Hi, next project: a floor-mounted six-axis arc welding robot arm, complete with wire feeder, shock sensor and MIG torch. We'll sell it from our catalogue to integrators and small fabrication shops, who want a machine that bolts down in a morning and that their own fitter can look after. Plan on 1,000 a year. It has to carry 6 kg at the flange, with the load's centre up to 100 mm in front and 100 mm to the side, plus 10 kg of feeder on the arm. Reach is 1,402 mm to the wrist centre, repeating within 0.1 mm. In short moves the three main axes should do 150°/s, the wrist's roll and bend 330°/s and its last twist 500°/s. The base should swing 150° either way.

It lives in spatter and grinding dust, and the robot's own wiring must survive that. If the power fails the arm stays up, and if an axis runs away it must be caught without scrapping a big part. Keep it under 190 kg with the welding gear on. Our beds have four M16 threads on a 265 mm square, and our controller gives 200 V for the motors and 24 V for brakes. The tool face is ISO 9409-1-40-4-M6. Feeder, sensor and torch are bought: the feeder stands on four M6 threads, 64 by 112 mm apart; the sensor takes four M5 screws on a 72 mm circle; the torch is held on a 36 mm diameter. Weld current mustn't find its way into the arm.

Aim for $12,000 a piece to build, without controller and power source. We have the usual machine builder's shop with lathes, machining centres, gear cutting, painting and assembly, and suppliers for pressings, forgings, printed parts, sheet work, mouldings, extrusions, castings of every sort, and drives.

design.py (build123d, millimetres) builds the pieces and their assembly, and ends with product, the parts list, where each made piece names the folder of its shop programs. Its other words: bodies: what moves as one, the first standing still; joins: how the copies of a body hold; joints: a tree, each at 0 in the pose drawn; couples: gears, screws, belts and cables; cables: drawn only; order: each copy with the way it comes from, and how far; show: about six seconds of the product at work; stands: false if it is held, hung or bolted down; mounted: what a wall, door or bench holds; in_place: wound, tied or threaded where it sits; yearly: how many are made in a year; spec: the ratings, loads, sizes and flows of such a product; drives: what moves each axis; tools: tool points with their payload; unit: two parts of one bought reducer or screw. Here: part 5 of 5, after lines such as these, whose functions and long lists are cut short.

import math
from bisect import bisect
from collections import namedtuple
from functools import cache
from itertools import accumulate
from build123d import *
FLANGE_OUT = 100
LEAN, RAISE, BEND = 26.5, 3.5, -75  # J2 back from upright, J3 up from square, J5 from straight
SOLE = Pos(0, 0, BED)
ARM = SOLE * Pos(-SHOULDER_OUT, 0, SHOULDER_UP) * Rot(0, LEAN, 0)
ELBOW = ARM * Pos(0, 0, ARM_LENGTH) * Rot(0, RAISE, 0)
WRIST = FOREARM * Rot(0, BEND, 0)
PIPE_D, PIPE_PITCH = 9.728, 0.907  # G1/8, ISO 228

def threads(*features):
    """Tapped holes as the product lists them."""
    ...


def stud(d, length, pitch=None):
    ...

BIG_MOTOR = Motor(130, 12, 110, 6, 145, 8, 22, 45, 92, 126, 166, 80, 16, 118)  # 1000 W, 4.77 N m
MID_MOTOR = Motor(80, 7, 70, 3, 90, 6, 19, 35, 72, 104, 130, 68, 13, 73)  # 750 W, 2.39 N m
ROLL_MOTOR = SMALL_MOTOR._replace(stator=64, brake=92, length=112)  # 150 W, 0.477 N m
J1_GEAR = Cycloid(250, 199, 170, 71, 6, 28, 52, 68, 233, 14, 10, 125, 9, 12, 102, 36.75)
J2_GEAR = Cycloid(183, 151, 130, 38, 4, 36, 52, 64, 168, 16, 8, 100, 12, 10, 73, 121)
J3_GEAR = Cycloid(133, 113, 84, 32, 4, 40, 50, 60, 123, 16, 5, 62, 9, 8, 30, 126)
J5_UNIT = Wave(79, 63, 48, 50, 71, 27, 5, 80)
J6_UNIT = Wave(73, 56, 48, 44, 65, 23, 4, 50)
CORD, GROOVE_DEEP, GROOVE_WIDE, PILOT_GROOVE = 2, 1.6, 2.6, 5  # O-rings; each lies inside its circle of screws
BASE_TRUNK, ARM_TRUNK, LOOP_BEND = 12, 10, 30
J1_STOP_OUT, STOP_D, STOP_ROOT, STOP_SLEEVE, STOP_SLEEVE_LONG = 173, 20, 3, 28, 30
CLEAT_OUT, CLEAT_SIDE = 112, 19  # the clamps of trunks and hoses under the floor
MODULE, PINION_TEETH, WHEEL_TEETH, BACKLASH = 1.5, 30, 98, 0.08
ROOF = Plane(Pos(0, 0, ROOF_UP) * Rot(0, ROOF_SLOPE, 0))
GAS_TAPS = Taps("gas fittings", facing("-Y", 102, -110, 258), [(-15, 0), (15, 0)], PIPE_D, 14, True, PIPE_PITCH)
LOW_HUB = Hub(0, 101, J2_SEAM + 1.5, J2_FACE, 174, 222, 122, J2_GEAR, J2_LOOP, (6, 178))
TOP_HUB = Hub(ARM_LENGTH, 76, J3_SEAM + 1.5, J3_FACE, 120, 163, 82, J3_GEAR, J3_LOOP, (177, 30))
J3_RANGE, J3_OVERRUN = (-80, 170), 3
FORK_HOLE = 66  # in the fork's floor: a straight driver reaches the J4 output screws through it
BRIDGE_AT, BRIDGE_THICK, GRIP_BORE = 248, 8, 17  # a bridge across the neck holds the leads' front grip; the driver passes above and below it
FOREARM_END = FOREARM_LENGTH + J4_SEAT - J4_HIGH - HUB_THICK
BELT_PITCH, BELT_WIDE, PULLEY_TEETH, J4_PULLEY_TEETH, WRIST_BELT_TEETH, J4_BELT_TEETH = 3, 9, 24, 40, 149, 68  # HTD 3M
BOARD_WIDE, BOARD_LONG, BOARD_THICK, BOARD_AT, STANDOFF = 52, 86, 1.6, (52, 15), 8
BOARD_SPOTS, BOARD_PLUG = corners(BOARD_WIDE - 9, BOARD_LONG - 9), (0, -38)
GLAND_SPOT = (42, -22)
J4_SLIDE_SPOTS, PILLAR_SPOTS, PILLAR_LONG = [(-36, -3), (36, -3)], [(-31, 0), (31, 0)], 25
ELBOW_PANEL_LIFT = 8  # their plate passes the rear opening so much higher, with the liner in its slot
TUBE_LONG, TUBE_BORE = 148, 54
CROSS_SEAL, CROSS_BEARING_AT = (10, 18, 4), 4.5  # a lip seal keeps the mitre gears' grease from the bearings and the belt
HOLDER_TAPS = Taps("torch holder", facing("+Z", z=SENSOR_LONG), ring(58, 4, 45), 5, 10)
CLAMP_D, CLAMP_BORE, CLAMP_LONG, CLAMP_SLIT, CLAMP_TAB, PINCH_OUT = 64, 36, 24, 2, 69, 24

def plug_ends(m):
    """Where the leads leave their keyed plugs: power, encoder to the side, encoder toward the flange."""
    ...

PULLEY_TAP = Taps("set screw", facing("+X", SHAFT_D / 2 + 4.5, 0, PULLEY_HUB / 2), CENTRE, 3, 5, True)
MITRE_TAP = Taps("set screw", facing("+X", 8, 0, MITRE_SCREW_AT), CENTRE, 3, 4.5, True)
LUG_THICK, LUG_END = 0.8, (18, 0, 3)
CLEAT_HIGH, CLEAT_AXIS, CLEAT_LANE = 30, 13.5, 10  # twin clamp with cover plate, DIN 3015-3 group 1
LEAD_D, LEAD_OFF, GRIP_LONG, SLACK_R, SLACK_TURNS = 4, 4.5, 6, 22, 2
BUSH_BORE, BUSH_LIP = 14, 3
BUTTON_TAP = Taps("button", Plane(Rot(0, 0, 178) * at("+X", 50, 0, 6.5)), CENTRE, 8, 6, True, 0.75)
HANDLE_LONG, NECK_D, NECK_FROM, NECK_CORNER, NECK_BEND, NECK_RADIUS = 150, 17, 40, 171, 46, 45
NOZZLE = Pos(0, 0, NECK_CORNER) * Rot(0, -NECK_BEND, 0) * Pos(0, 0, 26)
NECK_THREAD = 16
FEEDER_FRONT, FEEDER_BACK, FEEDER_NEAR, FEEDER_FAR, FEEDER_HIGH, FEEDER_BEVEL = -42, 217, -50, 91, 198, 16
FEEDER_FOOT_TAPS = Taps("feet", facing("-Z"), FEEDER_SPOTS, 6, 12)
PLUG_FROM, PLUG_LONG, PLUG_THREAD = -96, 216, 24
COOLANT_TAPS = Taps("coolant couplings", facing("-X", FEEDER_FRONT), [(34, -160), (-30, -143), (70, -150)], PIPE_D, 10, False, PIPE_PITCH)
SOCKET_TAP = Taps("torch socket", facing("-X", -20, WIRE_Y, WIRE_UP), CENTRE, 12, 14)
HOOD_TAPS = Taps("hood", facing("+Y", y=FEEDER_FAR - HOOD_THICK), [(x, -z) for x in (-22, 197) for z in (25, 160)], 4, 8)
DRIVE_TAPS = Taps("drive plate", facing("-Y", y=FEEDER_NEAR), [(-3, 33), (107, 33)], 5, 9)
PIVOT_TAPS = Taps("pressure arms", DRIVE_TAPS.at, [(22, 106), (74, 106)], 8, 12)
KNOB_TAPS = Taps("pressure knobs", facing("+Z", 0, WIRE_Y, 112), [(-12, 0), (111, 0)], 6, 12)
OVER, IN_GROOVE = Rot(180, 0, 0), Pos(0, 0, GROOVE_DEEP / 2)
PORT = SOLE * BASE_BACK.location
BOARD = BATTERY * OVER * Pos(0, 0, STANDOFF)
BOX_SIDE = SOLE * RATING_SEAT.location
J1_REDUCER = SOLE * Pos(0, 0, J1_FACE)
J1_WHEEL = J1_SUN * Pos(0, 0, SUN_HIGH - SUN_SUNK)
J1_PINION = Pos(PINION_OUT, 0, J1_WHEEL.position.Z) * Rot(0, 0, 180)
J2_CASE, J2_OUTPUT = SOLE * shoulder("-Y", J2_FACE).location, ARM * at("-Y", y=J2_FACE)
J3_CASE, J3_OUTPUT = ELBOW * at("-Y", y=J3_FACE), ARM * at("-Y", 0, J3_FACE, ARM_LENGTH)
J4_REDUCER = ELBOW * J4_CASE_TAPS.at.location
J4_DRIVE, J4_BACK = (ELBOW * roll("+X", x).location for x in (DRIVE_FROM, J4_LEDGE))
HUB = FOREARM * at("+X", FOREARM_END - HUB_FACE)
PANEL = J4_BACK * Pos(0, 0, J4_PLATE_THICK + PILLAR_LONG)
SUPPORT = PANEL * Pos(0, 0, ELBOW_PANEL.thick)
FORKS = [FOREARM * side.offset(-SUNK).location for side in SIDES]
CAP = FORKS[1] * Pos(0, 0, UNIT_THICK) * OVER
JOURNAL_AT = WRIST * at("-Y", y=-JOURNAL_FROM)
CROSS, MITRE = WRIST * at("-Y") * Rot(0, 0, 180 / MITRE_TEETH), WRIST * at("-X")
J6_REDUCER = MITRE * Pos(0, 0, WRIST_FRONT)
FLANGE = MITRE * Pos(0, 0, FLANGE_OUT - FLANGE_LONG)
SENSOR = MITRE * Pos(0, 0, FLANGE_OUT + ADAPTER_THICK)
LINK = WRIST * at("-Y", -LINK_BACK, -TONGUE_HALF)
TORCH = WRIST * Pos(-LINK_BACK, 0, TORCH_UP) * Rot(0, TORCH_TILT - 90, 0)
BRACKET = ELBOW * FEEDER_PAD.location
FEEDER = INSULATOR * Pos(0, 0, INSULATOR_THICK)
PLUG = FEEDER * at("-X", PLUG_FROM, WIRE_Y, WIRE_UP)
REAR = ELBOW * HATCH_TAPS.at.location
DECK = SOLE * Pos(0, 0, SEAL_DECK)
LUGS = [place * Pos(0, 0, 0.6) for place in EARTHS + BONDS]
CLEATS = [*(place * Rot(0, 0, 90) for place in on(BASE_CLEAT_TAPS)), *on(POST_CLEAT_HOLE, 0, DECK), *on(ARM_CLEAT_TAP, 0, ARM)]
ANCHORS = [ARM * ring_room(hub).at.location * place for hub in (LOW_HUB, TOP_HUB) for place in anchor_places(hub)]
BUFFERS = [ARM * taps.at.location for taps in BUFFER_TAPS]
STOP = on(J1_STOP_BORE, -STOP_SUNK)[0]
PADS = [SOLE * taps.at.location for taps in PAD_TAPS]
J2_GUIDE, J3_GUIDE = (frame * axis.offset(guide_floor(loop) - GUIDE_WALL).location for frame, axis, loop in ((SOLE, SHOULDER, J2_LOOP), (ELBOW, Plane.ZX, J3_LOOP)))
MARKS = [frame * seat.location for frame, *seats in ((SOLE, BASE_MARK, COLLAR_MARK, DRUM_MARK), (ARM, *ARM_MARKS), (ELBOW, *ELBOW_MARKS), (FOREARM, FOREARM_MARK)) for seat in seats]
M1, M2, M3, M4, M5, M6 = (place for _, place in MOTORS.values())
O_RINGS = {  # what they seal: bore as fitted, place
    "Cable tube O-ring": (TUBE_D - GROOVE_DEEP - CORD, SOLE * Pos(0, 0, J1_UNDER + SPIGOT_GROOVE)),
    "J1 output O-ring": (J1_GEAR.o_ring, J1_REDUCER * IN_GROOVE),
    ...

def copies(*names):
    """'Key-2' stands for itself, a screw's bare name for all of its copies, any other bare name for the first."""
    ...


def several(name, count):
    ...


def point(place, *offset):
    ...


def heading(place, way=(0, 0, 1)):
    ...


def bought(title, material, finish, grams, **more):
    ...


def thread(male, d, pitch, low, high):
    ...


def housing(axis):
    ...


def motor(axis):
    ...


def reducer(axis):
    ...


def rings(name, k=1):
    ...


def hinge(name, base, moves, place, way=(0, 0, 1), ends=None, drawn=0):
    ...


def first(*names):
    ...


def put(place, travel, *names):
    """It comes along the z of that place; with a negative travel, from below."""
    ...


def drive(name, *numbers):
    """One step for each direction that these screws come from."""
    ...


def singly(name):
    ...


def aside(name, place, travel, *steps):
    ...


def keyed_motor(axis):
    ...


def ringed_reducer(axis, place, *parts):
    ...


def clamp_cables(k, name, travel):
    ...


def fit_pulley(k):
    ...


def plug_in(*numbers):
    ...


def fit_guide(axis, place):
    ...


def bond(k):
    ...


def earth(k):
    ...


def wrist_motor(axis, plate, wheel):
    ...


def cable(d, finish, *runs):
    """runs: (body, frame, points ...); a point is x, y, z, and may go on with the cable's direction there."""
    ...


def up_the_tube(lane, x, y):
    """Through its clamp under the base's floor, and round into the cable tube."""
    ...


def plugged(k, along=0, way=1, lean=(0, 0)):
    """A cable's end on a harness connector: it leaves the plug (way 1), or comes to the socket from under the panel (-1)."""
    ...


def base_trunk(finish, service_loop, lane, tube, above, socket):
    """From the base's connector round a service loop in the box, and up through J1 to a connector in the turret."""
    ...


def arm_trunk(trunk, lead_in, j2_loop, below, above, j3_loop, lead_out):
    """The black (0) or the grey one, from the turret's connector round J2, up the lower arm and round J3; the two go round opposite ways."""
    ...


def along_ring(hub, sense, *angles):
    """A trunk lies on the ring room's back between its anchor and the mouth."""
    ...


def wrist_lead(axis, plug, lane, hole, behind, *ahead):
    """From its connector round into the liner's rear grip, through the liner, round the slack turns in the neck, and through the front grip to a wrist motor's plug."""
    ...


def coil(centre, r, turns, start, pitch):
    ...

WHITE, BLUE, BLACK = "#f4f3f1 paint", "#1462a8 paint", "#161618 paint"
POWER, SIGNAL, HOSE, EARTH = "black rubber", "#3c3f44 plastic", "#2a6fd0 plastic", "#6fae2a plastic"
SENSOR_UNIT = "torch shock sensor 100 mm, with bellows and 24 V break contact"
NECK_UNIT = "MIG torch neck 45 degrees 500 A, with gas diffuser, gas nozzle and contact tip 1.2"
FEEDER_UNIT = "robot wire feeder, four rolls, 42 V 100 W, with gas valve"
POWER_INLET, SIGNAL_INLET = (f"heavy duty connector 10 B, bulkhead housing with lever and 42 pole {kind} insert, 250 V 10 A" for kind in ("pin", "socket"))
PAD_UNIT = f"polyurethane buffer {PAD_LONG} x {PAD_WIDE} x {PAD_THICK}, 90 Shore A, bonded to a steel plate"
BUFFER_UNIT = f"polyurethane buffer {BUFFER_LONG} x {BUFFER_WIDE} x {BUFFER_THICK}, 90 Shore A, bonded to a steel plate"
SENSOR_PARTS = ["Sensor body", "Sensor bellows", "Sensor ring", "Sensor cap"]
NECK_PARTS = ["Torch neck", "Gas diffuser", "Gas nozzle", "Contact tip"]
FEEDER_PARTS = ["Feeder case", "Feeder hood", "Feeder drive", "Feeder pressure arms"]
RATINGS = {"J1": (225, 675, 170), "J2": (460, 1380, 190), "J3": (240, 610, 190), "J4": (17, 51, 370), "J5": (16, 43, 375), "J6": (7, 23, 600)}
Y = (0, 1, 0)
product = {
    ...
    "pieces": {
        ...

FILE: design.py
        **{f"{where} harness tie": bought("cable tie 3.6 x 140", "PA6", "black plastic", 0.6, flexible=True) for where in ("J2", "J3", "Arm")},
        "Tie anchor": bought("low screw-on anchor for 3.6 mm cable ties, 18.5 x 9.5 x 3, countersunk for M4", "PA6", "#e8e6df plastic", 0.4),
        "Liner bush": bought(f"push-in cable bush with a round lip, bore {BUSH_BORE}, for a {GRIP_BORE} mm hole", "PA6", "#e8e6df plastic", 1.2),
        "Pillar": bought("male-female hexagon standoff M4 x 25 + 8, 7 across flats, steel", "steel", "zinc steel", 8, threads=stud(4, 8) + thread(False, 4, 0.7, PILLAR_LONG, PILLAR_LONG - 12)),
        "Fork plug": bought(f"blanking plug for a {FORK_HOLE} mm hole, NBR", "rubber", "#e8e6df plastic", 20),
        "End washer": bought("shaft end washer 6.6 x 26 x 3", "steel", "blackened steel", 12),
        "Key": bought("parallel key DIN6885 A 6 x 6 x 25, steel C45", "steel", "steel", 6.7),
        "Lifting eye": bought("eye bolt DIN580 M12, 340 kg, steel C15E", "steel", WHITE, 163, threads=stud(12, 20.5)),
        "Grease plug": bought("taper screw plug DIN906 M10x1, steel, hexagon socket 5", "steel", "zinc steel", 3.9, threads=stud(10, 8, 1)),
        "Standoff": bought("male-female hexagon standoff M3 x 8 + 6, 5.5 across flats, brass", "brass", "brass", 1.78, threads=thread(True, 3, 0.5, -0.75, -6) + thread(False, 3, 0.5, STANDOFF, 2)),
        "J1 seal": bought("rotary shaft seal 60 x 80 x 8, type A, nbr", "rubber", "black rubber", 38.7),
        "Cross shaft seal": bought("rotary shaft seal {} x {} x {}, nbr".format(*CROSS_SEAL), "rubber", "black rubber", 1.5),
        "J6 seal": bought("rotary shaft seal 50 x 58 x 4, nbr", "rubber", "black rubber", 5),
        **{name: bought(f"O-ring {bore:.0f} x {CORD}, NBR 70", "rubber", "black rubber", round(bore / 80, 1)) for name, (bore, _) in O_RINGS.items()},
        "Stop buffer": bought(f"polyurethane sleeve {STOP_D} x {STOP_SLEEVE} x {STOP_SLEEVE_LONG}, 90 Shore A", "rubber", "#e0a818 plastic", 11),
        "Shoulder buffer": bought(PAD_UNIT, "rubber", "#e0a818 plastic", 47),
        "Shoulder buffer plate": bought(PAD_UNIT, "steel", "zinc steel", 60),
        "Elbow buffer": bought(BUFFER_UNIT, "rubber", "#e0a818 plastic", 17),
        "Elbow buffer plate": bought(BUFFER_UNIT, "steel", "zinc steel", 23),
        "Pulley": bought("timing pulley HTD 3M, 24 teeth, 9 wide, two flanges, bore 8", "aluminium", "aluminium", 14, threads=threads(PULLEY_TAP)),
        "Driven pulley": bought("timing pulley HTD 3M, 24 teeth, 9 wide, one flange, bore 8", "aluminium", "aluminium", 13, threads=threads(PULLEY_TAP)),
        "J4 pulley": bought("timing pulley HTD 3M, 40 teeth, 9 wide, one flange, stepped bore 23 / 35, four holes for M3", "aluminium", "aluminium", 38),
        "Wrist belt": bought(f"timing belt HTD {BELT_PITCH * WRIST_BELT_TEETH}-3M-9", "rubber", "black rubber", 10, flexible=True),
        "J4 belt": bought(f"timing belt HTD {BELT_PITCH * J4_BELT_TEETH}-3M-9", "rubber", "black rubber", 4, flexible=True),
        "Mitre gear": bought("mitre gear module 1, 20 teeth, bore 8, hardened steel", "steel", "blackened steel", 16, threads=threads(MITRE_TAP)),
        "Gas fitting": bought("hose fitting G1/8 with barbed tail for 6 x 4 hose, brass", "brass", "brass", 30, threads=stud(PIPE_D, 8, PIPE_PITCH)),
        "Gas union": bought("push-in bulkhead union 6 mm, M14x1", "brass", "brass", 30, threads=stud(14, 16, 1)),
        "Union nut": bought("thin nut M14x1, 17 across flats, brass", "brass", "brass", 3, threads=thread(False, 14, 1, 0, 4)),
        "Cable grip": bought("slit strain relief grommet, ribbed, four holes of 4 mm, for a 17 mm bore", "rubber", "black rubber", 4),
        "Cable gland": {"bought": "GLAND M12", "finish": "black plastic"},
        "Gland nut": {"bought": "ISO4035 M12x1.5"},
        **{name: bought(unit, "aluminium", "#8d9094 paint", 190) for name, unit in (("Base connector", POWER_INLET), ("Signal connector", SIGNAL_INLET))},
        **{name: bought(unit, "PA6-GF30", "#b3243a plastic", 22) for name, unit in (("Connector lever", POWER_INLET), ("Signal lever", SIGNAL_INLET))},
        "Harness connector": bought("crimp connector with panel ears, plug and socket mated, 24 poles at 4.2 mm, 600 V 13 A", "PA6", "#d8d4c4 plastic", 20),
        "Encoder connector": bought("D-sub crimp connector with metal shell, plug and socket mated, 50 poles, 5 A", "PA6-GF30", "zinc steel", 32),
        "Wrist power connector": bought("crimp connector with panel ears, plug and socket mated, 12 poles at 3 mm, 250 V 5 A", "PA6", "black plastic", 5),
        "Wrist signal connector": bought("crimp connector with panel ears, plug and socket mated, 16 poles at 3 mm, 250 V 5 A", "PA6", "black plastic", 6),
        "Sensor body": bought(SENSOR_UNIT, "aluminium", BLACK, 520, threads=threads(BUTTON_TAP)),
        "Sensor bellows": bought(SENSOR_UNIT, "rubber", "black rubber", 60),
        "Sensor ring": bought(SENSOR_UNIT, "aluminium", "#1488d4 paint", 150),
        "Sensor cap": bought(SENSOR_UNIT, "aluminium", "aluminium", 230, threads=threads(HOLDER_TAPS)),
        "Sensor button": bought("screw-in wire inch button M8x0.75", "PA6", "#e01818 plastic", 2, threads=stud(8, 5, 0.75)),
        "Torch body": bought("robot MIG torch body 500 A, on its cable", "PA6-GF30", "#1c1c1e plastic", 520, threads=thread(False, NECK_THREAD, 1, CLAMP_LONG / 2, 0)),
        "Torch neck": bought(NECK_UNIT, "stainless steel", "chrome", 340, threads=thread(True, NECK_THREAD, 1, CLAMP_LONG / 2, 2)),
        "Gas diffuser": bought(NECK_UNIT, "brass", "brass", 70),
        "Gas nozzle": bought(NECK_UNIT, "copper", "chrome", 58),
        "Contact tip": bought(NECK_UNIT, "copper", "copper", 14),
        "Torch plug": bought("torch cable central plug with union nut and bend guard", "PA6-GF30", "#1c1c1e plastic", 450, threads=thread(False, PLUG_THREAD, 1.5, 0, 15)),
        "Feeder case": bought(FEEDER_UNIT, "steel", "#232326 paint", 3900, threads=threads(FEEDER_FOOT_TAPS, COOLANT_TAPS, HOOD_TAPS, DRIVE_TAPS, PIVOT_TAPS)),
        "Feeder hood": bought(FEEDER_UNIT, "aluminium", "#d8281e paint", 450),
        "Feeder drive": bought(FEEDER_UNIT, "aluminium", "#3a3234 paint", 900, threads=threads(SOCKET_TAP)),
        "Feeder pressure arms": bought(FEEDER_UNIT, "aluminium", "aluminium", 260, threads=threads(KNOB_TAPS)),
        "Feeder knob": bought("sprung pressure knob M6 for wire feeder", "PA6", "#1c1c1e plastic", 30, threads=stud(6, 10)),
        "Feeder socket": bought("central torch socket M12, brass", "brass", "brass", 420, threads=stud(12, 12) + thread(True, PLUG_THREAD, 1.5, -20 - PLUG_FROM, -8 - PLUG_FROM)),
        **{name: bought("quick coupling G1/8 for coolant", "brass", finish, 40, threads=stud(PIPE_D, 8, PIPE_PITCH))
           for name, finish in (("Hot coupling", "#e0401c paint"), ("Cold coupling", "#1c64c0 paint"))},
    },
    "bodies": {
        "base": ["Base-1"],
        "turret": copies("Turret", "Turret cover", "Turret cover screw", "J1 reducer case", "J1 case screw", "Centre gear bearing outer ring", "J1 seal", *housing("J1"), "J1 motor screw",
                         "J1 motor O-ring", "J1 case O-ring", "Grease plug-2", "Grease plug-3", "Harness bracket", "Harness bracket screw", *several("Lifting eye", 2),
                         *several("Harness connector", 2), "Encoder connector", "Turret coupler screw",
                         "Earth screw-2", "Lock washer-2", "Earth lug-2", "Earth nut-2", "Cable clamp-2", "Cable clamp screw-3", "Cable clamp nut",
                         *several("Shoulder buffer", 2), *several("Shoulder buffer plate", 2), "Stop screw", "J2 harness guide", "J2 guide screw", *several("J2 harness tie", 2), "Zero mark-2", "Zero mark-3",
                         *several("Gas fitting", 2), "J2 reducer case", "J2 case screw", *housing("J2"), "J2 motor screw", "J2 motor O-ring", "J2 case O-ring"),
        "lower arm": copies("Lower arm", "J2 reducer output", "J2 output screw", "J2 output O-ring", "J3 reducer output", "J3 output screw", "J3 output O-ring", "Grease plug-4", "Grease plug-5",
                            "J2 pressure ring", "J3 pressure ring", *several("Hub dowel", 2), "Lock washer-4", "Earth lug-4", "Bonding screw-2", "Zero mark-4", "Zero mark-5",
                            "Shoulder cap", "Elbow cap", "Hub cap screw", "Window plate", "Window screw", "Arm cable clamp", "Cable clamp screw-4", *several("Elbow buffer", 2), "Buffer screw",
                            *several("Elbow buffer plate", 2), *several("Tie anchor", 4), "Tie anchor screw", *several("Arm harness tie", 4)),
        "elbow": copies("Elbow housing", "J3 reducer case", "J3 case screw", *housing("J3"), "J3 motor screw", "J3 motor O-ring", "J3 case O-ring", "Grease plug-6",
                        "J3 harness guide", "J3 guide screw", *several("J3 harness tie", 2), *several("Pillar", 2), "Liner support", "Liner support screw", "Cable grip-2", "Zero mark-6", "Zero mark-7",
                        "J4 reducer case", "J4 case screw", "J4 motor plate", "J4 motor slide", "J4 slide screw", "Cable gland", "Gland nut", "Hood screw", "Drive plate screw", "Pivot screw",
                        "J4 plate screw", "Drive tube bearing outer ring", *housing("J4"), "J4 motor screw", "J4 belt", "Elbow cover",
                        "Elbow connector plate", "Wrist power connector", "Wrist signal connector", "Elbow coupler screw",
                        "Elbow cover screw", "J4 pointer", "Pointer screw", "Feeder bracket", "Feeder bracket screw", "Insulating plate", "Insulator screw", "Feeder screw",
                        *FEEDER_PARTS, *several("Feeder knob", 2), "Feeder socket", *several("Hot coupling", 2), "Cold coupling", "Torch plug", *several("Feeder washer", 4)),
        "forearm": copies("Forearm", "J4 reducer output", "J4 hub", "J4 output screw", "J4 cable liner", "Cable grip", "Collar screw", *several("Forearm cover", 2), "Forearm cover screw",
                          *several("Wrist motor plate", 2), "Motor plate screw", *housing("J5"), "J5 motor screw", *housing("J6"), "J6 motor screw", *several("Wrist belt", 2),
                          "J5 reducer case", "J5 case screw", "Bearing cap", "Bearing cap screw", "Wrist bearing outer ring", "Fork plug", *several("Cover gasket", 2), "Zero mark-8",
                          "Output dowel-1", "Liner bush", "Neck screw"),
        "wrist": copies("Wrist body", "J5 reducer output", "J5 output screw", "Wrist journal", "Journal screw", "Wrist bearing inner ring", *several("Cross shaft bearing outer ring", 2),
                        "Mitre shaft bearing outer ring", "J6 reducer case", "Wrist nose", "Nose screw", "J6 seal", "Journal O-ring", "Grease plug-7", "Grease plug-8",
                        "Output dowel-2", "J5 pressure ring", "Cross shaft seal"),
        "flange": copies("Tool flange", "J6 reducer output", "J6 output screw", *several("Dowel", 3), "Sensor adapter", *several("Adapter washer", 4), "Adapter screw", "Sensor screw", *SENSOR_PARTS, "Sensor button", "Torch holder", "Holder screw",
                         "Holder end screw", "Torch link", "Link screw", "Torch clamp", "Clamp screw", "Pinch screw", "Torch body", *NECK_PARTS),
        "J1 input": copies("J1 reducer input", "J1 centre gear", "Centre gear screw", "Centre gear bearing inner ring"),
        "J1 rotor": copies("J1 motor rotor", "Key-1", "J1 pinion", "End washer", "Pinion screw"),
        "J2 rotor": copies("J2 motor rotor", "Key-2", "J2 reducer input", "J2 input gear screw"),
        "J3 rotor": copies("J3 motor rotor", "Key-3", "J3 reducer input", "J3 input gear screw"),
        "J4 input": copies("J4 reducer input", "J4 drive tube", "Drive tube set screw", "Drive tube bearing inner ring", "J4 pulley", "J4 pulley screw"),
        "J4 rotor": copies("J4 motor rotor", "Pulley-1", "Pulley set screw-1"),
        "J5 rotor": copies("J5 motor rotor", "Pulley-2", "Pulley set screw-2"),
        "J5 input": copies("J5 reducer input", "Driven pulley-1", "Pulley set screw-4"),
        "J6 rotor": copies("J6 motor rotor", "Pulley-3", "Pulley set screw-3"),
        "J6 cross shaft": copies("Cross shaft", *several("Cross shaft bearing inner ring", 2), "Pulley spacer", "Driven pulley-2", "Pulley set screw-5", "Mitre gear-1", "Mitre set screw-1"),
        "J6 input": copies("J6 reducer input", "Mitre shaft", "Mitre shaft set screw", "Mitre shaft bearing inner ring", "Mitre gear-2", "Mitre set screw-2"),
    },
    # The liner and the bearings' sliding rings are bedded in retaining compound. Dowels and lip seals are oversize as sold, and drawn at their nominal size
    "joins": [
        *[[rivet, "Base-1", "press"] for rivet in several("Rivet", 4)],
        ["Rating plate-1", "Base-1", "glue"], ["J4 cable liner-1", "J4 hub-1", "glue"], ["Torch body-1", "Torch clamp-1", "clamp"],
        ["J1 seal-1", "Turret-1", "press"], ["J6 seal-1", "Wrist nose-1", "press"], ["Cable grip-1", "Forearm-1", "press"], ["Cable grip-2", "Liner support-1", "press"],
        ["J1 stop pin-1", "Base-1", "press"], ["Stop buffer-1", "J1 stop pin-1", "press"], ["Fork plug-1", "Forearm-1", "press"],
        ["Dowel-1", "Tool flange-1", "press"], ["Dowel-2", "Torch holder-1", "press"], ["Dowel-3", "Torch clamp-1", "press"],
        *[[dowel, "Lower arm-1", "press"] for dowel in several("Hub dowel", 2)],
        ["Output dowel-1", "J4 hub-1", "press"], ["Output dowel-2", "Wrist body-1", "press"], ["Liner bush-1", "J4 hub-1", "press"], ["Cross shaft seal-1", "Wrist journal-1", "press"],
        *[[f"{where} buffer-{k}", f"{where} buffer plate-{k}", "glue"] for where in ("Shoulder", "Elbow") for k in (1, 2)],
        *[[tie, anchor, "tie"] for tie, anchor in zip(several("Arm harness tie", 4), several("Tie anchor", 4))],
        *[[tie, f"{axis} harness guide-1", "tie"] for axis in ("J2", "J3") for tie in several(f"{axis} harness tie", 2)],
        *[[mark, link, "glue"] for mark, link in zip(several("Zero mark", len(MARKS)), copies("Base", *["Turret"] * 2, *["Lower arm"] * 2, *["Elbow housing"] * 2, "Forearm"))],
        *[[ring, seat + "-1", "press" if pressed in ring else "glue"] for name, k, pressed, *seats in (
            ("Centre gear bearing", 1, "inner", "J1 centre gear", "Turret"),
            ("Wrist bearing", 1, "outer", "Wrist journal", "Bearing cap"), ("Mitre shaft bearing", 1, "inner", "Mitre shaft", "Wrist body"),
            ("Cross shaft bearing", 1, "outer", "Cross shaft", "Wrist journal"), ("Cross shaft bearing", 2, "outer", "Cross shaft", "Wrist journal"))
          for ring, seat in zip(rings(name, k), seats)],
        *[[ring, seat, "glue"] for ring, seat in zip(rings("Drive tube bearing"), copies("J4 drive tube", "J4 motor plate"))],
    ],
    # The ranges are the bare arm's. Feeder, torch and torch cable narrow them: the cell's limits keep J3 under 110 degrees, where the feeder
    # nears the turret, and J4 to J6 to what the torch and its cable allow
    "joints": [
        hinge("J1", "base", "turret", J1_REDUCER, ends=(-170, 170)),
        hinge("J2", "turret", "lower arm", ARM, Y, (-155, 90), LEAN),
        hinge("J3", "lower arm", "elbow", ELBOW, Y, J3_RANGE, RAISE),
        hinge("J4", "elbow", "forearm", J4_REDUCER, ends=(-180, 180)),
        hinge("J5", "forearm", "wrist", WRIST, Y, (-140, 140), BEND),
        hinge("J6", "wrist", "flange", FLANGE, ends=(-360, 360)),
        hinge("J1 input", "turret", "J1 input", J1_WHEEL), hinge("J1 rotor", "turret", "J1 rotor", J1_PINION),
        hinge("J2 rotor", "turret", "J2 rotor", M2), hinge("J3 rotor", "elbow", "J3 rotor", M3),
        hinge("J4 input", "elbow", "J4 input", J4_REDUCER), hinge("J4 rotor", "elbow", "J4 rotor", M4 * OVER),
        hinge("J5 input", "forearm", "J5 input", FORKS[0]), hinge("J5 rotor", "forearm", "J5 rotor", M5),
        hinge("J6 input", "wrist", "J6 input", J6_REDUCER), hinge("J6 cross shaft", "wrist", "J6 cross shaft", JOURNAL_AT), hinge("J6 rotor", "forearm", "J6 rotor", M6),
    ],
    "couples": [
        *[{"follows": follower, "drive": follower[:2], "ratio": ratio, "between": [f"{follower[:2]} reducer input-1", f"{follower[:2]} reducer output-1"], "unit": True}
          for follower, ratio in (("J1 input", -J1_GEAR.ratio), ("J2 rotor", J2_GEAR.ratio), ("J3 rotor", -J3_GEAR.ratio), ("J4 input", -50), ("J5 input", -J5_UNIT.ratio), ("J6 input", -J6_UNIT.ratio))],
        {"follows": "J1 rotor", "drive": "J1 input", "ratio": -WHEEL_TEETH / PINION_TEETH, "between": ["J1 pinion-1", "J1 centre gear-1"]},
        {"follows": "J4 rotor", "drive": "J4 input", "between": ["Pulley-1", "J4 pulley-1"], "belt": "J4 belt-1"},
        {"follows": "J5 rotor", "drive": "J5 input", "between": ["Pulley-2", "Driven pulley-1"], "belt": "Wrist belt-1"},
        {"follows": "J6 cross shaft", "drive": "J6 input", "ratio": -1, "between": ["Mitre gear-1", "Mitre gear-2"]},  # J5 drags J6 by a fiftieth, which the controller takes out
        {"follows": "J6 rotor", "drive": "J6 cross shaft", "between": ["Pulley-3", "Driven pulley-2"], "belt": "Wrist belt-2"},
    ],
    "drives": [{"joint": axis, "by": [f"{axis} motor stator-1", f"{axis} motor rotor-1"], "rated": rated, "peak": peak, "speed": speed, "brake": True, **({"with": "J5"} if axis == "J6" else {})}
               for axis, (rated, peak, speed) in RATINGS.items()],
    "tools": [{"on": "Tool flange-1", "at": point(MITRE, 0, 0, FLANGE_OUT), "payload_kg": 6}],

    # Rails, all from the controller's cabinet, which holds the six drivers, the brake outputs and the stop button's contactor:
    #   motor power 3 x 200 V, peak 17 A (J2), 12 A (J1, J3), 4.8 A (J4), 3.3 A (J5, J6), and brakes 24 V 2.6 A in all: Base connector-1, black trunk, two poles a phase on J1 to J3;
    #   encoders 5 V 0.6 A, shock sensor 24 V 20 mA, feeder 42 V 2.4 A: Signal connector-1, grey trunk;
    #   encoder backup 3.6 V 0.3 mA: Battery board-1, whose 12 pole header takes a pair from each encoder; these cores leave the grey trunk where its sleeve ends, behind Signal connector-1;
    #   earth: the black trunk's earth core, with crimped branches to the lugs of connector plate, base, turret and lower arm, and to each motor's frame, which earths elbow and forearm.
    # Each motor and its brake hang on one driver and brake output by a black lead, each encoder on that driver's input by a grey lead. J1 and J2 plug in at the turret,
    # J5 and J6 in the elbow; the leads of J3, J4 and the feeder branch unbroken from the arm's trunks. Poles taken:
    #   Base connector-1: 30 cores and 9 doubled, 39 of 42, and the earth on its frame;  Signal connector-1: 32 cores and 6 screens, 38 of 42;
    #   Harness connector-1 (J1, J2): 10 cores, 3 doubled and 2 earths, 15 of 24;  Harness connector-2 (the arm's black trunk, keyed otherwise): 21 of 24;
    #   Encoder connector-1: 44 cores and 6 screens, 50 of 50;  Wrist power connector-1: 10 cores and 2 earths, 12 of 12;  Wrist signal connector-1: 12 cores and 2 screens, 14 of 16.
    # The shock sensor's contact reaches the stop input through the torch cable, the coiled lead and the feeder's lead.
    # Weld current (350 A), gas, coolant and wire reach the feeder by the power source's own hose pack, which is left out with it; the two blue hoses are spare gas lines.
    # Only the leads have jackets. A trunk is loose, greased ETFE cores in a braided sleeve, which slide on each other as it rolls and twists; between its ties at J2 and J3
    # the sleeve is a coil of spring wire, which keeps the U open and against the ring room's wall. The cores are:
    #   black in the arm 4 x 0.75 mm2 (1.5 across) and 17 x 0.25 mm2 (1.05), in the base 6 and 4 more; grey in the arm 28 x 0.14 mm2 (0.9) in screened pairs
    #   and 4 x 0.5 mm2 (1.3), in the base 12 x 0.14 mm2 more. They fill under half of each sleeve. The points below hold the trunks in this pose only
    "cables": [
        base_trunk(POWER, [(278, -56, 118, -1, 0, 0), (232, -22, 122), (226, 25, 112), (226, 48, 66), (226, 18, 22), (190, -24, 17)], -CLEAT_LANE, (-8, -13), (-14, -10), 1),
        base_trunk(SIGNAL, [(278, -2, 96, -1, 0, 0), (240, 36, 96, 0, 1, 0), (230, 75, 58), (214, 59, 22), (193, 10, 15)], CLEAT_LANE, (-8, 2), (-14, 8), 2),
        cable(5, SIGNAL, ("base", BOARD, (*BOARD_PLUG, BOARD_THICK, 0, 0, 1)), ("base", SOLE, (250, 44, 140), (235, 10, 154), (240, -13, 140), (252, -12, 115), (278, -4, 105, 1, 0, 0))),
        cable(3, EARTH, ("base", LUGS[0], (*LUG_END, 1, 0, 0.2)), ("base", SOLE, (274, -40, 50), (264, -42, 72), (278, -44, 86, 1, 0, 0))),
        cable(3, EARTH, ("base", LUGS[2], (*LUG_END, 1, 0, 0.2)), ("base", SOLE, (208, 0, 84), (212, -60, 76), (226, -80, 122), (254, -56, 136), (278, -48, 132, 1, 0, 0))),
        cable(3, EARTH, ("turret", CLEATS[2], (-CLEAT_LANE, 20, CLEAT_AXIS + BASE_TRUNK / 2, 0.5, 0.2, 1)), ("turret", SOLE, (-8, 18, 256), (-14, 31, 205), (-31, 30, 192)), ("turret", LUGS[1], (*LUG_END, -1, 0, 0))),
        cable(3, EARTH, ("lower arm", LUGS[3], (*LUG_END, 1, 0, 0)), ("lower arm", CLEATS[3], (-25, -52, 16), (-13, -41, 31), (-CLEAT_LANE, -18, CLEAT_AXIS + ARM_TRUNK / 2 + 1, 0, 1, -0.4))),
        cable(6, HOSE, ("base", SOLE, (280, 22, 35, -1, 0, 0), (257, 0, 40), (260, -55, 44), (231, -76, 45), (206, -55, 44), (213, -9, 36), (188, 18, 22), *up_the_tube(CLEAT_SIDE - CLEAT_LANE, 6, 12)),
              ("turret", SOLE, (6, -14, 184, 0, 0, 1), (14, -26, 228), (32, -52, 252), (61, -61, 258), (87, -90, 258, 0, -1, 0))),
        cable(6, HOSE, ("base", SOLE, (280, 48, 35, -1, 0, 0), (256, 25, 48), (260, -36, 56), (232, -55, 56), (207, -36, 56), (211, 10, 42), (186, 32, 24), *up_the_tube(CLEAT_SIDE + CLEAT_LANE, 12, 19)),
              ("turret", SOLE, (14, -4, 184, 0, 0, 1), (24, -16, 218), (42, -45, 234), (90, -56, 246), (117, -90, 258, 0, -1, 0))),
        cable(6, POWER, ("turret", CLEATS[2], (-CLEAT_LANE, 18, CLEAT_AXIS + BASE_TRUNK / 2, 0.5, 1, 1)), plugged(0, -6, -1, (0.4, 0.2))),
        cable(6, POWER, plugged(0, 16), ("turret", SOLE, (26, 12, 353), (47, 34, 338), (22, 34, 272), (22, 20, 244)), ("turret", M1, (*plug_ends(MID_MOTOR)[0], -1, 0, 0))),
        cable(LEAD_D, SIGNAL, plugged(2, 18), ("turret", SOLE, (16, 30, 348), (19, 50, 335), (22, 16, 285)), ("turret", M1, (*plug_ends(MID_MOTOR)[1], -1, 0, 0))),
        cable(6, POWER, plugged(0, -16), ("turret", SOLE, (-41, -3, 355), (-77, -10, 340)), ("turret", M2, (*plug_ends(BIG_MOTOR)[0], -1, 0, 0))),
        cable(LEAD_D, SIGNAL, plugged(2, 6), ("turret", SOLE, (2, -10, 362), (-30, -38, 360), (-80, -26, 358), (-106, -42, 358)), ("turret", M2, (*plug_ends(BIG_MOTOR)[2], 0, 0, -1))),
        arm_trunk(0, [(-40, -6, 375), (-78, 17, 366), (-79, 74, 324)], (-1, -76), [(37, 185, 93), (42, 177, 109), (21, 163, 145), (-44, 171, 201)],
                  [(-33, 161, 410), (35, 140, 453), (35, 131, 488)], (1, 225), [(49, 32, 63)]),
        arm_trunk(1, [(-40, 6, 364), (-83, 17, 351), (-88, 54, 322)], (1, 231), [*along_ring(LOW_HUB, -1, 135, 90), (58, 180, 66), (24, 168, 115), (-10, 182, 200)],
                  [(0, 178, 395), (12, 163, 457), (43, 137, 499), *along_ring(TOP_HUB, -1, 120, 75)], (-1, -66), [(41, 23, 75)]),
        cable(5, POWER, ("elbow", ELBOW, (66, -3, 83, -0.5, -1, 0), (40, -17, 80), (18, -24, 73)), ("elbow", M3, (*plug_ends(MID_MOTOR)[0], -1, 0, 0))),
        cable(LEAD_D, SIGNAL, ("elbow", ELBOW, (67, -4, 93, -0.5, -1, -0.4), (40, -30, 80), (0, -46, 64)), ("elbow", M3, (*plug_ends(MID_MOTOR)[2], 0, 0, -1))),
        cable(LEAD_D, POWER, ("elbow", ELBOW, (68, -4, 85, -0.2, -1, 0), (57, -42, 90), (23, -45, 113), (11, -49, 160)), ("elbow", M4, (*plug_ends(ROLL_MOTOR)[0], -1, 0, 0))),
        cable(LEAD_D, SIGNAL, ("elbow", ELBOW, (67, -4, 97, 0, -1, 0), (56, -50, 97), (-11, -47, 109), (-33, -49, 161)), ("elbow", M4, (*plug_ends(ROLL_MOTOR)[1], -1, 0, 0))),
        wrist_lead("J5", 0, 3, 90, [(112, 3, 103)]), wrist_lead("J5", 1, -10, 180, [(110, -7, 112, 0, 0.2, 1)], (219, -34, 16)),
        wrist_lead("J6", 0, -3, 270, [(112, -4, 100)]), wrist_lead("J6", 1, 10, 0, [(110, 7, 112, 0, -0.2, 1)], (219, 34, -15)),
        cable(5, POWER, ("elbow", ELBOW, (66, 6, 95, 0, 1, 0), (76, 40, 104)), ("elbow", REAR, (*GLAND_SPOT, -8, 0, 0, 1), (*GLAND_SPOT, 25, 0, 0, 1)),
              ("elbow", FEEDER, (103, 51, -101), (100, 79, 0, 0, 0, 1))),
        cable(7, POWER, ("elbow", FEEDER, (FEEDER_FRONT - 12, 70, 36, -1, 0, 0)), ("elbow", ELBOW, (-24, 47, 276), (-38, 14, 286), *coil((-104, 8, 276), 60, 4, 50, -11)),
              ("elbow", PLUG, (22, 0, 20, -1, -0.8, 0.3))),
        cable(32, POWER, ("elbow", PLUG, (0, 0, PLUG_LONG, 0, 0, 1)),  # the torch cable has 0.9 m free; its slack for the wrist bows out behind the forearm
              ("elbow", ELBOW, (-358, -14, 308, -0.52, 0.78, -0.35), (-390, 100, 247, -0.06, 0.82, -0.56), (-428, 200, 170, -0.65, 0.57, -0.49),
               (-535, 224, 135, -0.97, -0.22, -0.04), (-633, 162, 152, -0.66, -0.71, 0.23), (-703, 67, 159, -0.43, -0.85, -0.32)),
              ("flange", TORCH, (0, 0, -HANDLE_LONG, 0, 0, 1))),
        cable(5, POWER, ("flange", WRIST, (-122, -36, 35, -0.1, -1, 0.3), (-159, -68, 12), (-208, -56, 32), (-202, -44, 76), (-151, -39, 85), (-108, -37, 74), (-92, -21, 90, 0, 1, 0.6))),
        cable(1.2, "steel", ("elbow", REAR, (-48, -47, 4, 0, -0.3, 1), (-44, -52, 44), (-28, -16, 72), (4, -14, 40), (48, -47, 4, 0, 0.3, -1))),  # a loop of tie wire under two screws of the cover
    ],
    "order": [
        first("Base"), put(STOP, 100, "J1 stop pin"), put(STOP, 70, "Stop buffer"), *bond(1), put(BOX_SIDE, 10, "Rating plate"), put(BOX_SIDE, 10, *several("Rivet", 4)),
        put(SOLE, 10, "Box lid"), *drive("Lid screw"),
        *aside("turret unit", SOLE, 130,
               first("Turret"), put(SOLE, 300, "J1 seal"),
               *aside("J1 gearing", SOLE, -70, *ringed_reducer("J1", SOLE, *reducer("J1")), put(SOLE, 20, "J1 centre gear"), *drive("Centre gear screw"),
                      put(SOLE, 20, *rings("Centre gear bearing"))),
               *drive("J1 case screw")),
        *drive("J1 output screw"), *aside("ringed tube", SOLE, -190, first("J1 cable tube"), put(SOLE, TUBE_LONG, "Cable tube O-ring")), *drive("Cable tube screw"),
        *clamp_cables(1, "Cable clamp-1", 45), *clamp_cables(2, "Hose clamp", 45),
        *[put(SOLE, 20, copy) for copy in several("Floor washer", 4)], *singly("Anchor bolt"), *plug_in(1, 2, 3),
        *aside("J1 drive", SOLE, 300, *keyed_motor("J1"), put(M1, 40, "J1 pinion"), put(M1, 10, "End washer"), *drive("Pinion screw")), *drive("J1 motor screw"),
        {"group": "harness post", "steps": [first("Harness bracket"), put(DECK, 20, *several("Harness connector", 2)), put(DECK, 20, "Encoder connector"), *singly("Turret coupler screw"), *earth(2),
                                            *clamp_cables(3, "Cable clamp-2", 10), put(CLEATS[2], -10, "Cable clamp nut")]},
        first("@harness post") | {"path": [[0, 0, 20], [25, 0, 0], [0, 0, 280]]}, *drive("Harness bracket screw"),
        put(GAS_TAPS.at.location, 30, *several("Gas fitting", 2)), put(SOLE, 25, *several("Lifting eye", 2)),
        *[put(place, 20, f"Shoulder buffer-{k}", f"Shoulder buffer plate-{k}") for k, place in enumerate(PADS, 1)], *drive("Stop screw"),
        *aside("J2 gearing", J2_CASE, -70, *ringed_reducer("J2", J2_CASE, *reducer("J2")[:2])), *drive("J2 case screw"),
        *aside("J2 drive", M2, -240, *keyed_motor("J2"), put(M2, 45, "J2 reducer input"), *drive("J2 input gear screw")), *drive("J2 motor screw"),
        *fit_guide("J2", J2_GUIDE),
        *aside("arm unit", J2_CASE, -40,  # the trunks are drawn in and tied to their anchors on the bench
               first("Lower arm"), *[put(place, 65, f"Tie anchor-{k}") for k, place in enumerate(ANCHORS, 1)], *singly("Tie anchor screw"), first(*several("Arm harness tie", 4)) | {"in_place": "tied"}),
        put(J2_CASE, -70, "Hub dowel-1"), put(J2_CASE, -45, "J2 pressure ring"), *drive("J2 output screw"),
        *[put(place, 20, f"Elbow buffer-{k}", f"Elbow buffer plate-{k}") for k, place in enumerate(BUFFERS, 1)], *drive("Buffer screw"),
        *aside("elbow unit", J3_CASE, 60,
               first("Elbow housing"), *plug_in(6), *aside("J3 gearing", J3_CASE, -60, *ringed_reducer("J3", J3_CASE, *reducer("J3")[:2])), *drive("J3 case screw"),
               *aside("J3 drive", M3, -200, *keyed_motor("J3"), put(M3, 40, "J3 reducer input"), *drive("J3 input gear screw")), *drive("J3 motor screw"), *fit_guide("J3", J3_GUIDE),
               *aside("J4 gearing", J4_REDUCER, 290, first(*reducer("J4")), put(J4_DRIVE, 20, "J4 drive tube"), *drive("Drive tube set screw")), *drive("J4 case screw"),
               *aside("J4 drive", J4_BACK, 170, first(*motor("J4")), put(M4, 30, "J4 motor slide"), *drive("J4 motor screw"), *fit_pulley(1),
                      *aside("J4 bearing plate", ELBOW, -45, first("J4 motor plate"), put(J4_BACK, 12, *rings("Drive tube bearing"))), *drive("J4 slide screw")),
               *drive("J4 plate screw"), put(J4_BACK, 65, "J4 pulley"), *drive("J4 pulley screw"), first("J4 belt") | {"in_place": "wound"}, put(J4_BACK, 70, *several("Pillar", 2))),
        put(J2_CASE, -60, "Hub dowel-2"), put(J2_CASE, -60, "J3 pressure ring"), *drive("J3 output screw"),
        put(J2_CASE, -45, "Grease plug-4", "Grease plug-5"), put(J2_CASE, -10, "Shoulder cap", "Elbow cap"), *drive("Hub cap screw"),
        *aside("forearm unit", HUB, -300, first("J4 hub"), put(HUB, 40, "J4 cable liner"), put(HUB, -20, "Liner bush"), put(HUB, 15, "Output dowel-1"),
               put(HUB, -40, "Forearm"), *drive("Collar screw"), *drive("Neck screw")),
        put(HUB, -FOREARM_END, "J4 output screw"), put(HUB, -320, "Cable grip-1"), put(HUB, -220, "Fork plug"),
        {"group": "elbow panel", "steps": [first("Elbow connector plate"), put(PANEL, 20, "Wrist power connector"), put(PANEL, 20, "Wrist signal connector"), *singly("Elbow coupler screw")]},
        first("@elbow panel") | {"path": [heading(PANEL, (0, 0, 6)), heading(PANEL, (0, 2.5, 0)), heading(PANEL, (0, 0, 5)), heading(PANEL, (0, ELBOW_PANEL_LIFT - 2.5, 0)), heading(PANEL, (0, 0, 45))]},
        put(SUPPORT, 40, "Liner support"), *drive("Liner support screw"), put(SUPPORT, 30, "Cable grip-2"),
        put(HUB, -110, "Wrist body"), put(FORKS[0], 40, *reducer("J5")), *drive("J5 case screw"),
        put(JOURNAL_AT, 85, "Output dowel-2"), put(JOURNAL_AT, 75, "J5 pressure ring"), *drive("J5 output screw"),
        *aside("cross drive", JOURNAL_AT, 60,
               first("Wrist journal"), put(JOURNAL_AT, -15, *rings("Cross shaft bearing")), put(JOURNAL_AT, 10, *rings("Cross shaft bearing", 2)), put(JOURNAL_AT, -60, "Cross shaft"),
               put(JOURNAL_AT, -20, "Cross shaft seal"), put(JOURNAL_AT, -20, "Mitre gear-1"), *drive("Mitre set screw", 1), put(JOURNAL_AT, -30, "Journal O-ring")),
        *drive("Journal screw"), *aside("wrist support", FORKS[1], 35, first("Bearing cap"), put(CAP, 12, *rings("Wrist bearing"))), *drive("Bearing cap screw"),
        put(JOURNAL_AT, 25, "Pulley spacer"), *fit_pulley(5), *fit_pulley(4),
        *aside("J6 gearing", MITRE, 60,
               first(*reducer("J6")), put(MITRE, -20, "Mitre shaft"), *drive("Mitre shaft set screw"), put(MITRE, -30, *rings("Mitre shaft bearing")),
               put(MITRE, -20, "Mitre gear-2"), *drive("Mitre set screw", 2)),
        put(MITRE, 30, "Wrist nose"), *drive("Nose screw"), put(MITRE, 10, "J6 seal"),
        *aside("pinned flange", MITRE, 20, first("Tool flange"), put(MITRE, 20, "Dowel-1")), *drive("J6 output screw"), *plug_in(7, 8),
        *wrist_motor("J5", 1, 2), *wrist_motor("J6", 2, 3), first(*several("Wrist belt", 2)) | {"in_place": "wound"}, *drive("Motor plate screw"),
        *[put(fork, 30, f"{name}-{k}") for k, fork in enumerate(FORKS, 1) for name in ("Cover gasket", "Forearm cover")], *drive("Forearm cover screw"),
        put(ELBOW, -20, "J4 pointer"), *drive("Pointer screw"), *[put(place, 5, f"Zero mark-{k}") for k, place in enumerate(MARKS, 1)],
        *aside("rear cover", REAR, 15, first("Elbow cover"), put(REAR, 15, "Cable gland"), put(REAR, -15, "Gland nut")), *drive("Elbow cover screw"),
        *bond(2), *clamp_cables(4, "Arm cable clamp", 75), put(CLEATS[3], 10, "Window plate"), *drive("Window screw"),
        put(ROOF.location, 10, "Turret cover"), *drive("Turret cover screw"),
        *aside("connector panel", PORT, 100,  # it is wired at this distance, and the slack is laid into the box
               first("Connector plate"), put(PORT, 25, "Base connector", "Connector lever"), put(PORT, 25, "Signal connector", "Signal lever"), *singly("Connector screw"), *earth(1),
               put(PORT, 20, *several("Gas union", 2)), put(PORT, -20, *several("Union nut", 2))),
        *drive("Connector plate screw"),
        *aside("battery unit", PORT, 40, first("Battery hatch"), put(BOARD, 10, *several("Standoff", 4)), put(BOARD, 20, "Battery board"), *drive("Board screw")), *drive("Battery hatch screw"),
        put(MITRE, 20, "Sensor adapter"), put(MITRE, 20, *several("Adapter washer", 4)), *drive("Adapter screw"), put(MITRE, 20, *SENSOR_PARTS), *drive("Sensor screw"),
        put(SENSOR * BUTTON_TAP.at.location, 15, "Sensor button"),
        put(MITRE, 20, "Torch holder"), *drive("Holder screw"), *drive("Holder end screw"),
        put(LINK, 40, "Torch link"), *drive("Link screw"), put(LINK, -40, "Torch clamp"), *drive("Clamp screw"),
        put(LINK, 20, "Dowel-2", "Dowel-3"),
        put(TORCH, -30, "Torch body"), *drive("Pinch screw"), put(TORCH, 20, *NECK_PARTS),
        *aside("feeder seat", BRACKET, 20, first("Feeder bracket"), put(BRACKET, 10, "Insulating plate"), *drive("Insulator screw")), *drive("Feeder bracket screw"),
        put(BRACKET, 20, *FEEDER_PARTS), *drive("Hood screw"), *drive("Drive plate screw"), *drive("Pivot screw"),  # the feeder comes with these screws in it
        *[put(BRACKET, -10, copy) for copy in several("Feeder washer", 4)], *singly("Feeder screw"),
        put(BRACKET, 15, *several("Feeder knob", 2)), put(PLUG, 15, *several("Hot coupling", 2), "Cold coupling"),
        put(PLUG, 20, "Feeder socket"), put(PLUG, 20, "Torch plug"),
    ],
    "show": [
        {"move": {"J1": -35, "J2": -54, "J3": -4, "J4": 25, "J5": 44, "J6": -35}, "seconds": 1.5},
        {"move": {"J1": 0, "J2": -38, "J3": -24, "J4": 0, "J5": 48, "J6": 0}, "seconds": 1.1, "steady": True},
        {"move": {"J1": 35, "J2": -54, "J3": -4, "J4": -25, "J5": 44, "J6": 35}, "seconds": 1.1, "steady": True},
        {"move": {"J1": 140, "J2": -15, "J3": 15, "J4": 0, "J5": 15, "J6": 0}, "seconds": 1.2},
        {"move": {"J1": 0, "J2": 0, "J3": 0, "J4": 0, "J5": 0, "J6": 0}, "seconds": 1.4},
    ],
    "stands": False,
    "mounted": copies("Base", "Anchor bolt"),
    "spec": {
        "grams": 171000,  # about 160 kg of robot and, by estimate, 11 kg of feeder, sensor and torch
        "volts": 200,
        "mates": [["Tool flange-1", "PCD 40"]],
        "loads": [{"on": "Tool flange-1", "newtons": 60}, {"on": "Feeder bracket-1", "newtons": 100}],  # 6 kg at the flange, 10 kg on the elbow
        "flows": [{"of": "shielding gas", "in": point(TORCH, 0, 0, 4 - HANDLE_LONG), "out": point(TORCH * NOZZLE, 5.5, 0, 55)}],
    },
}
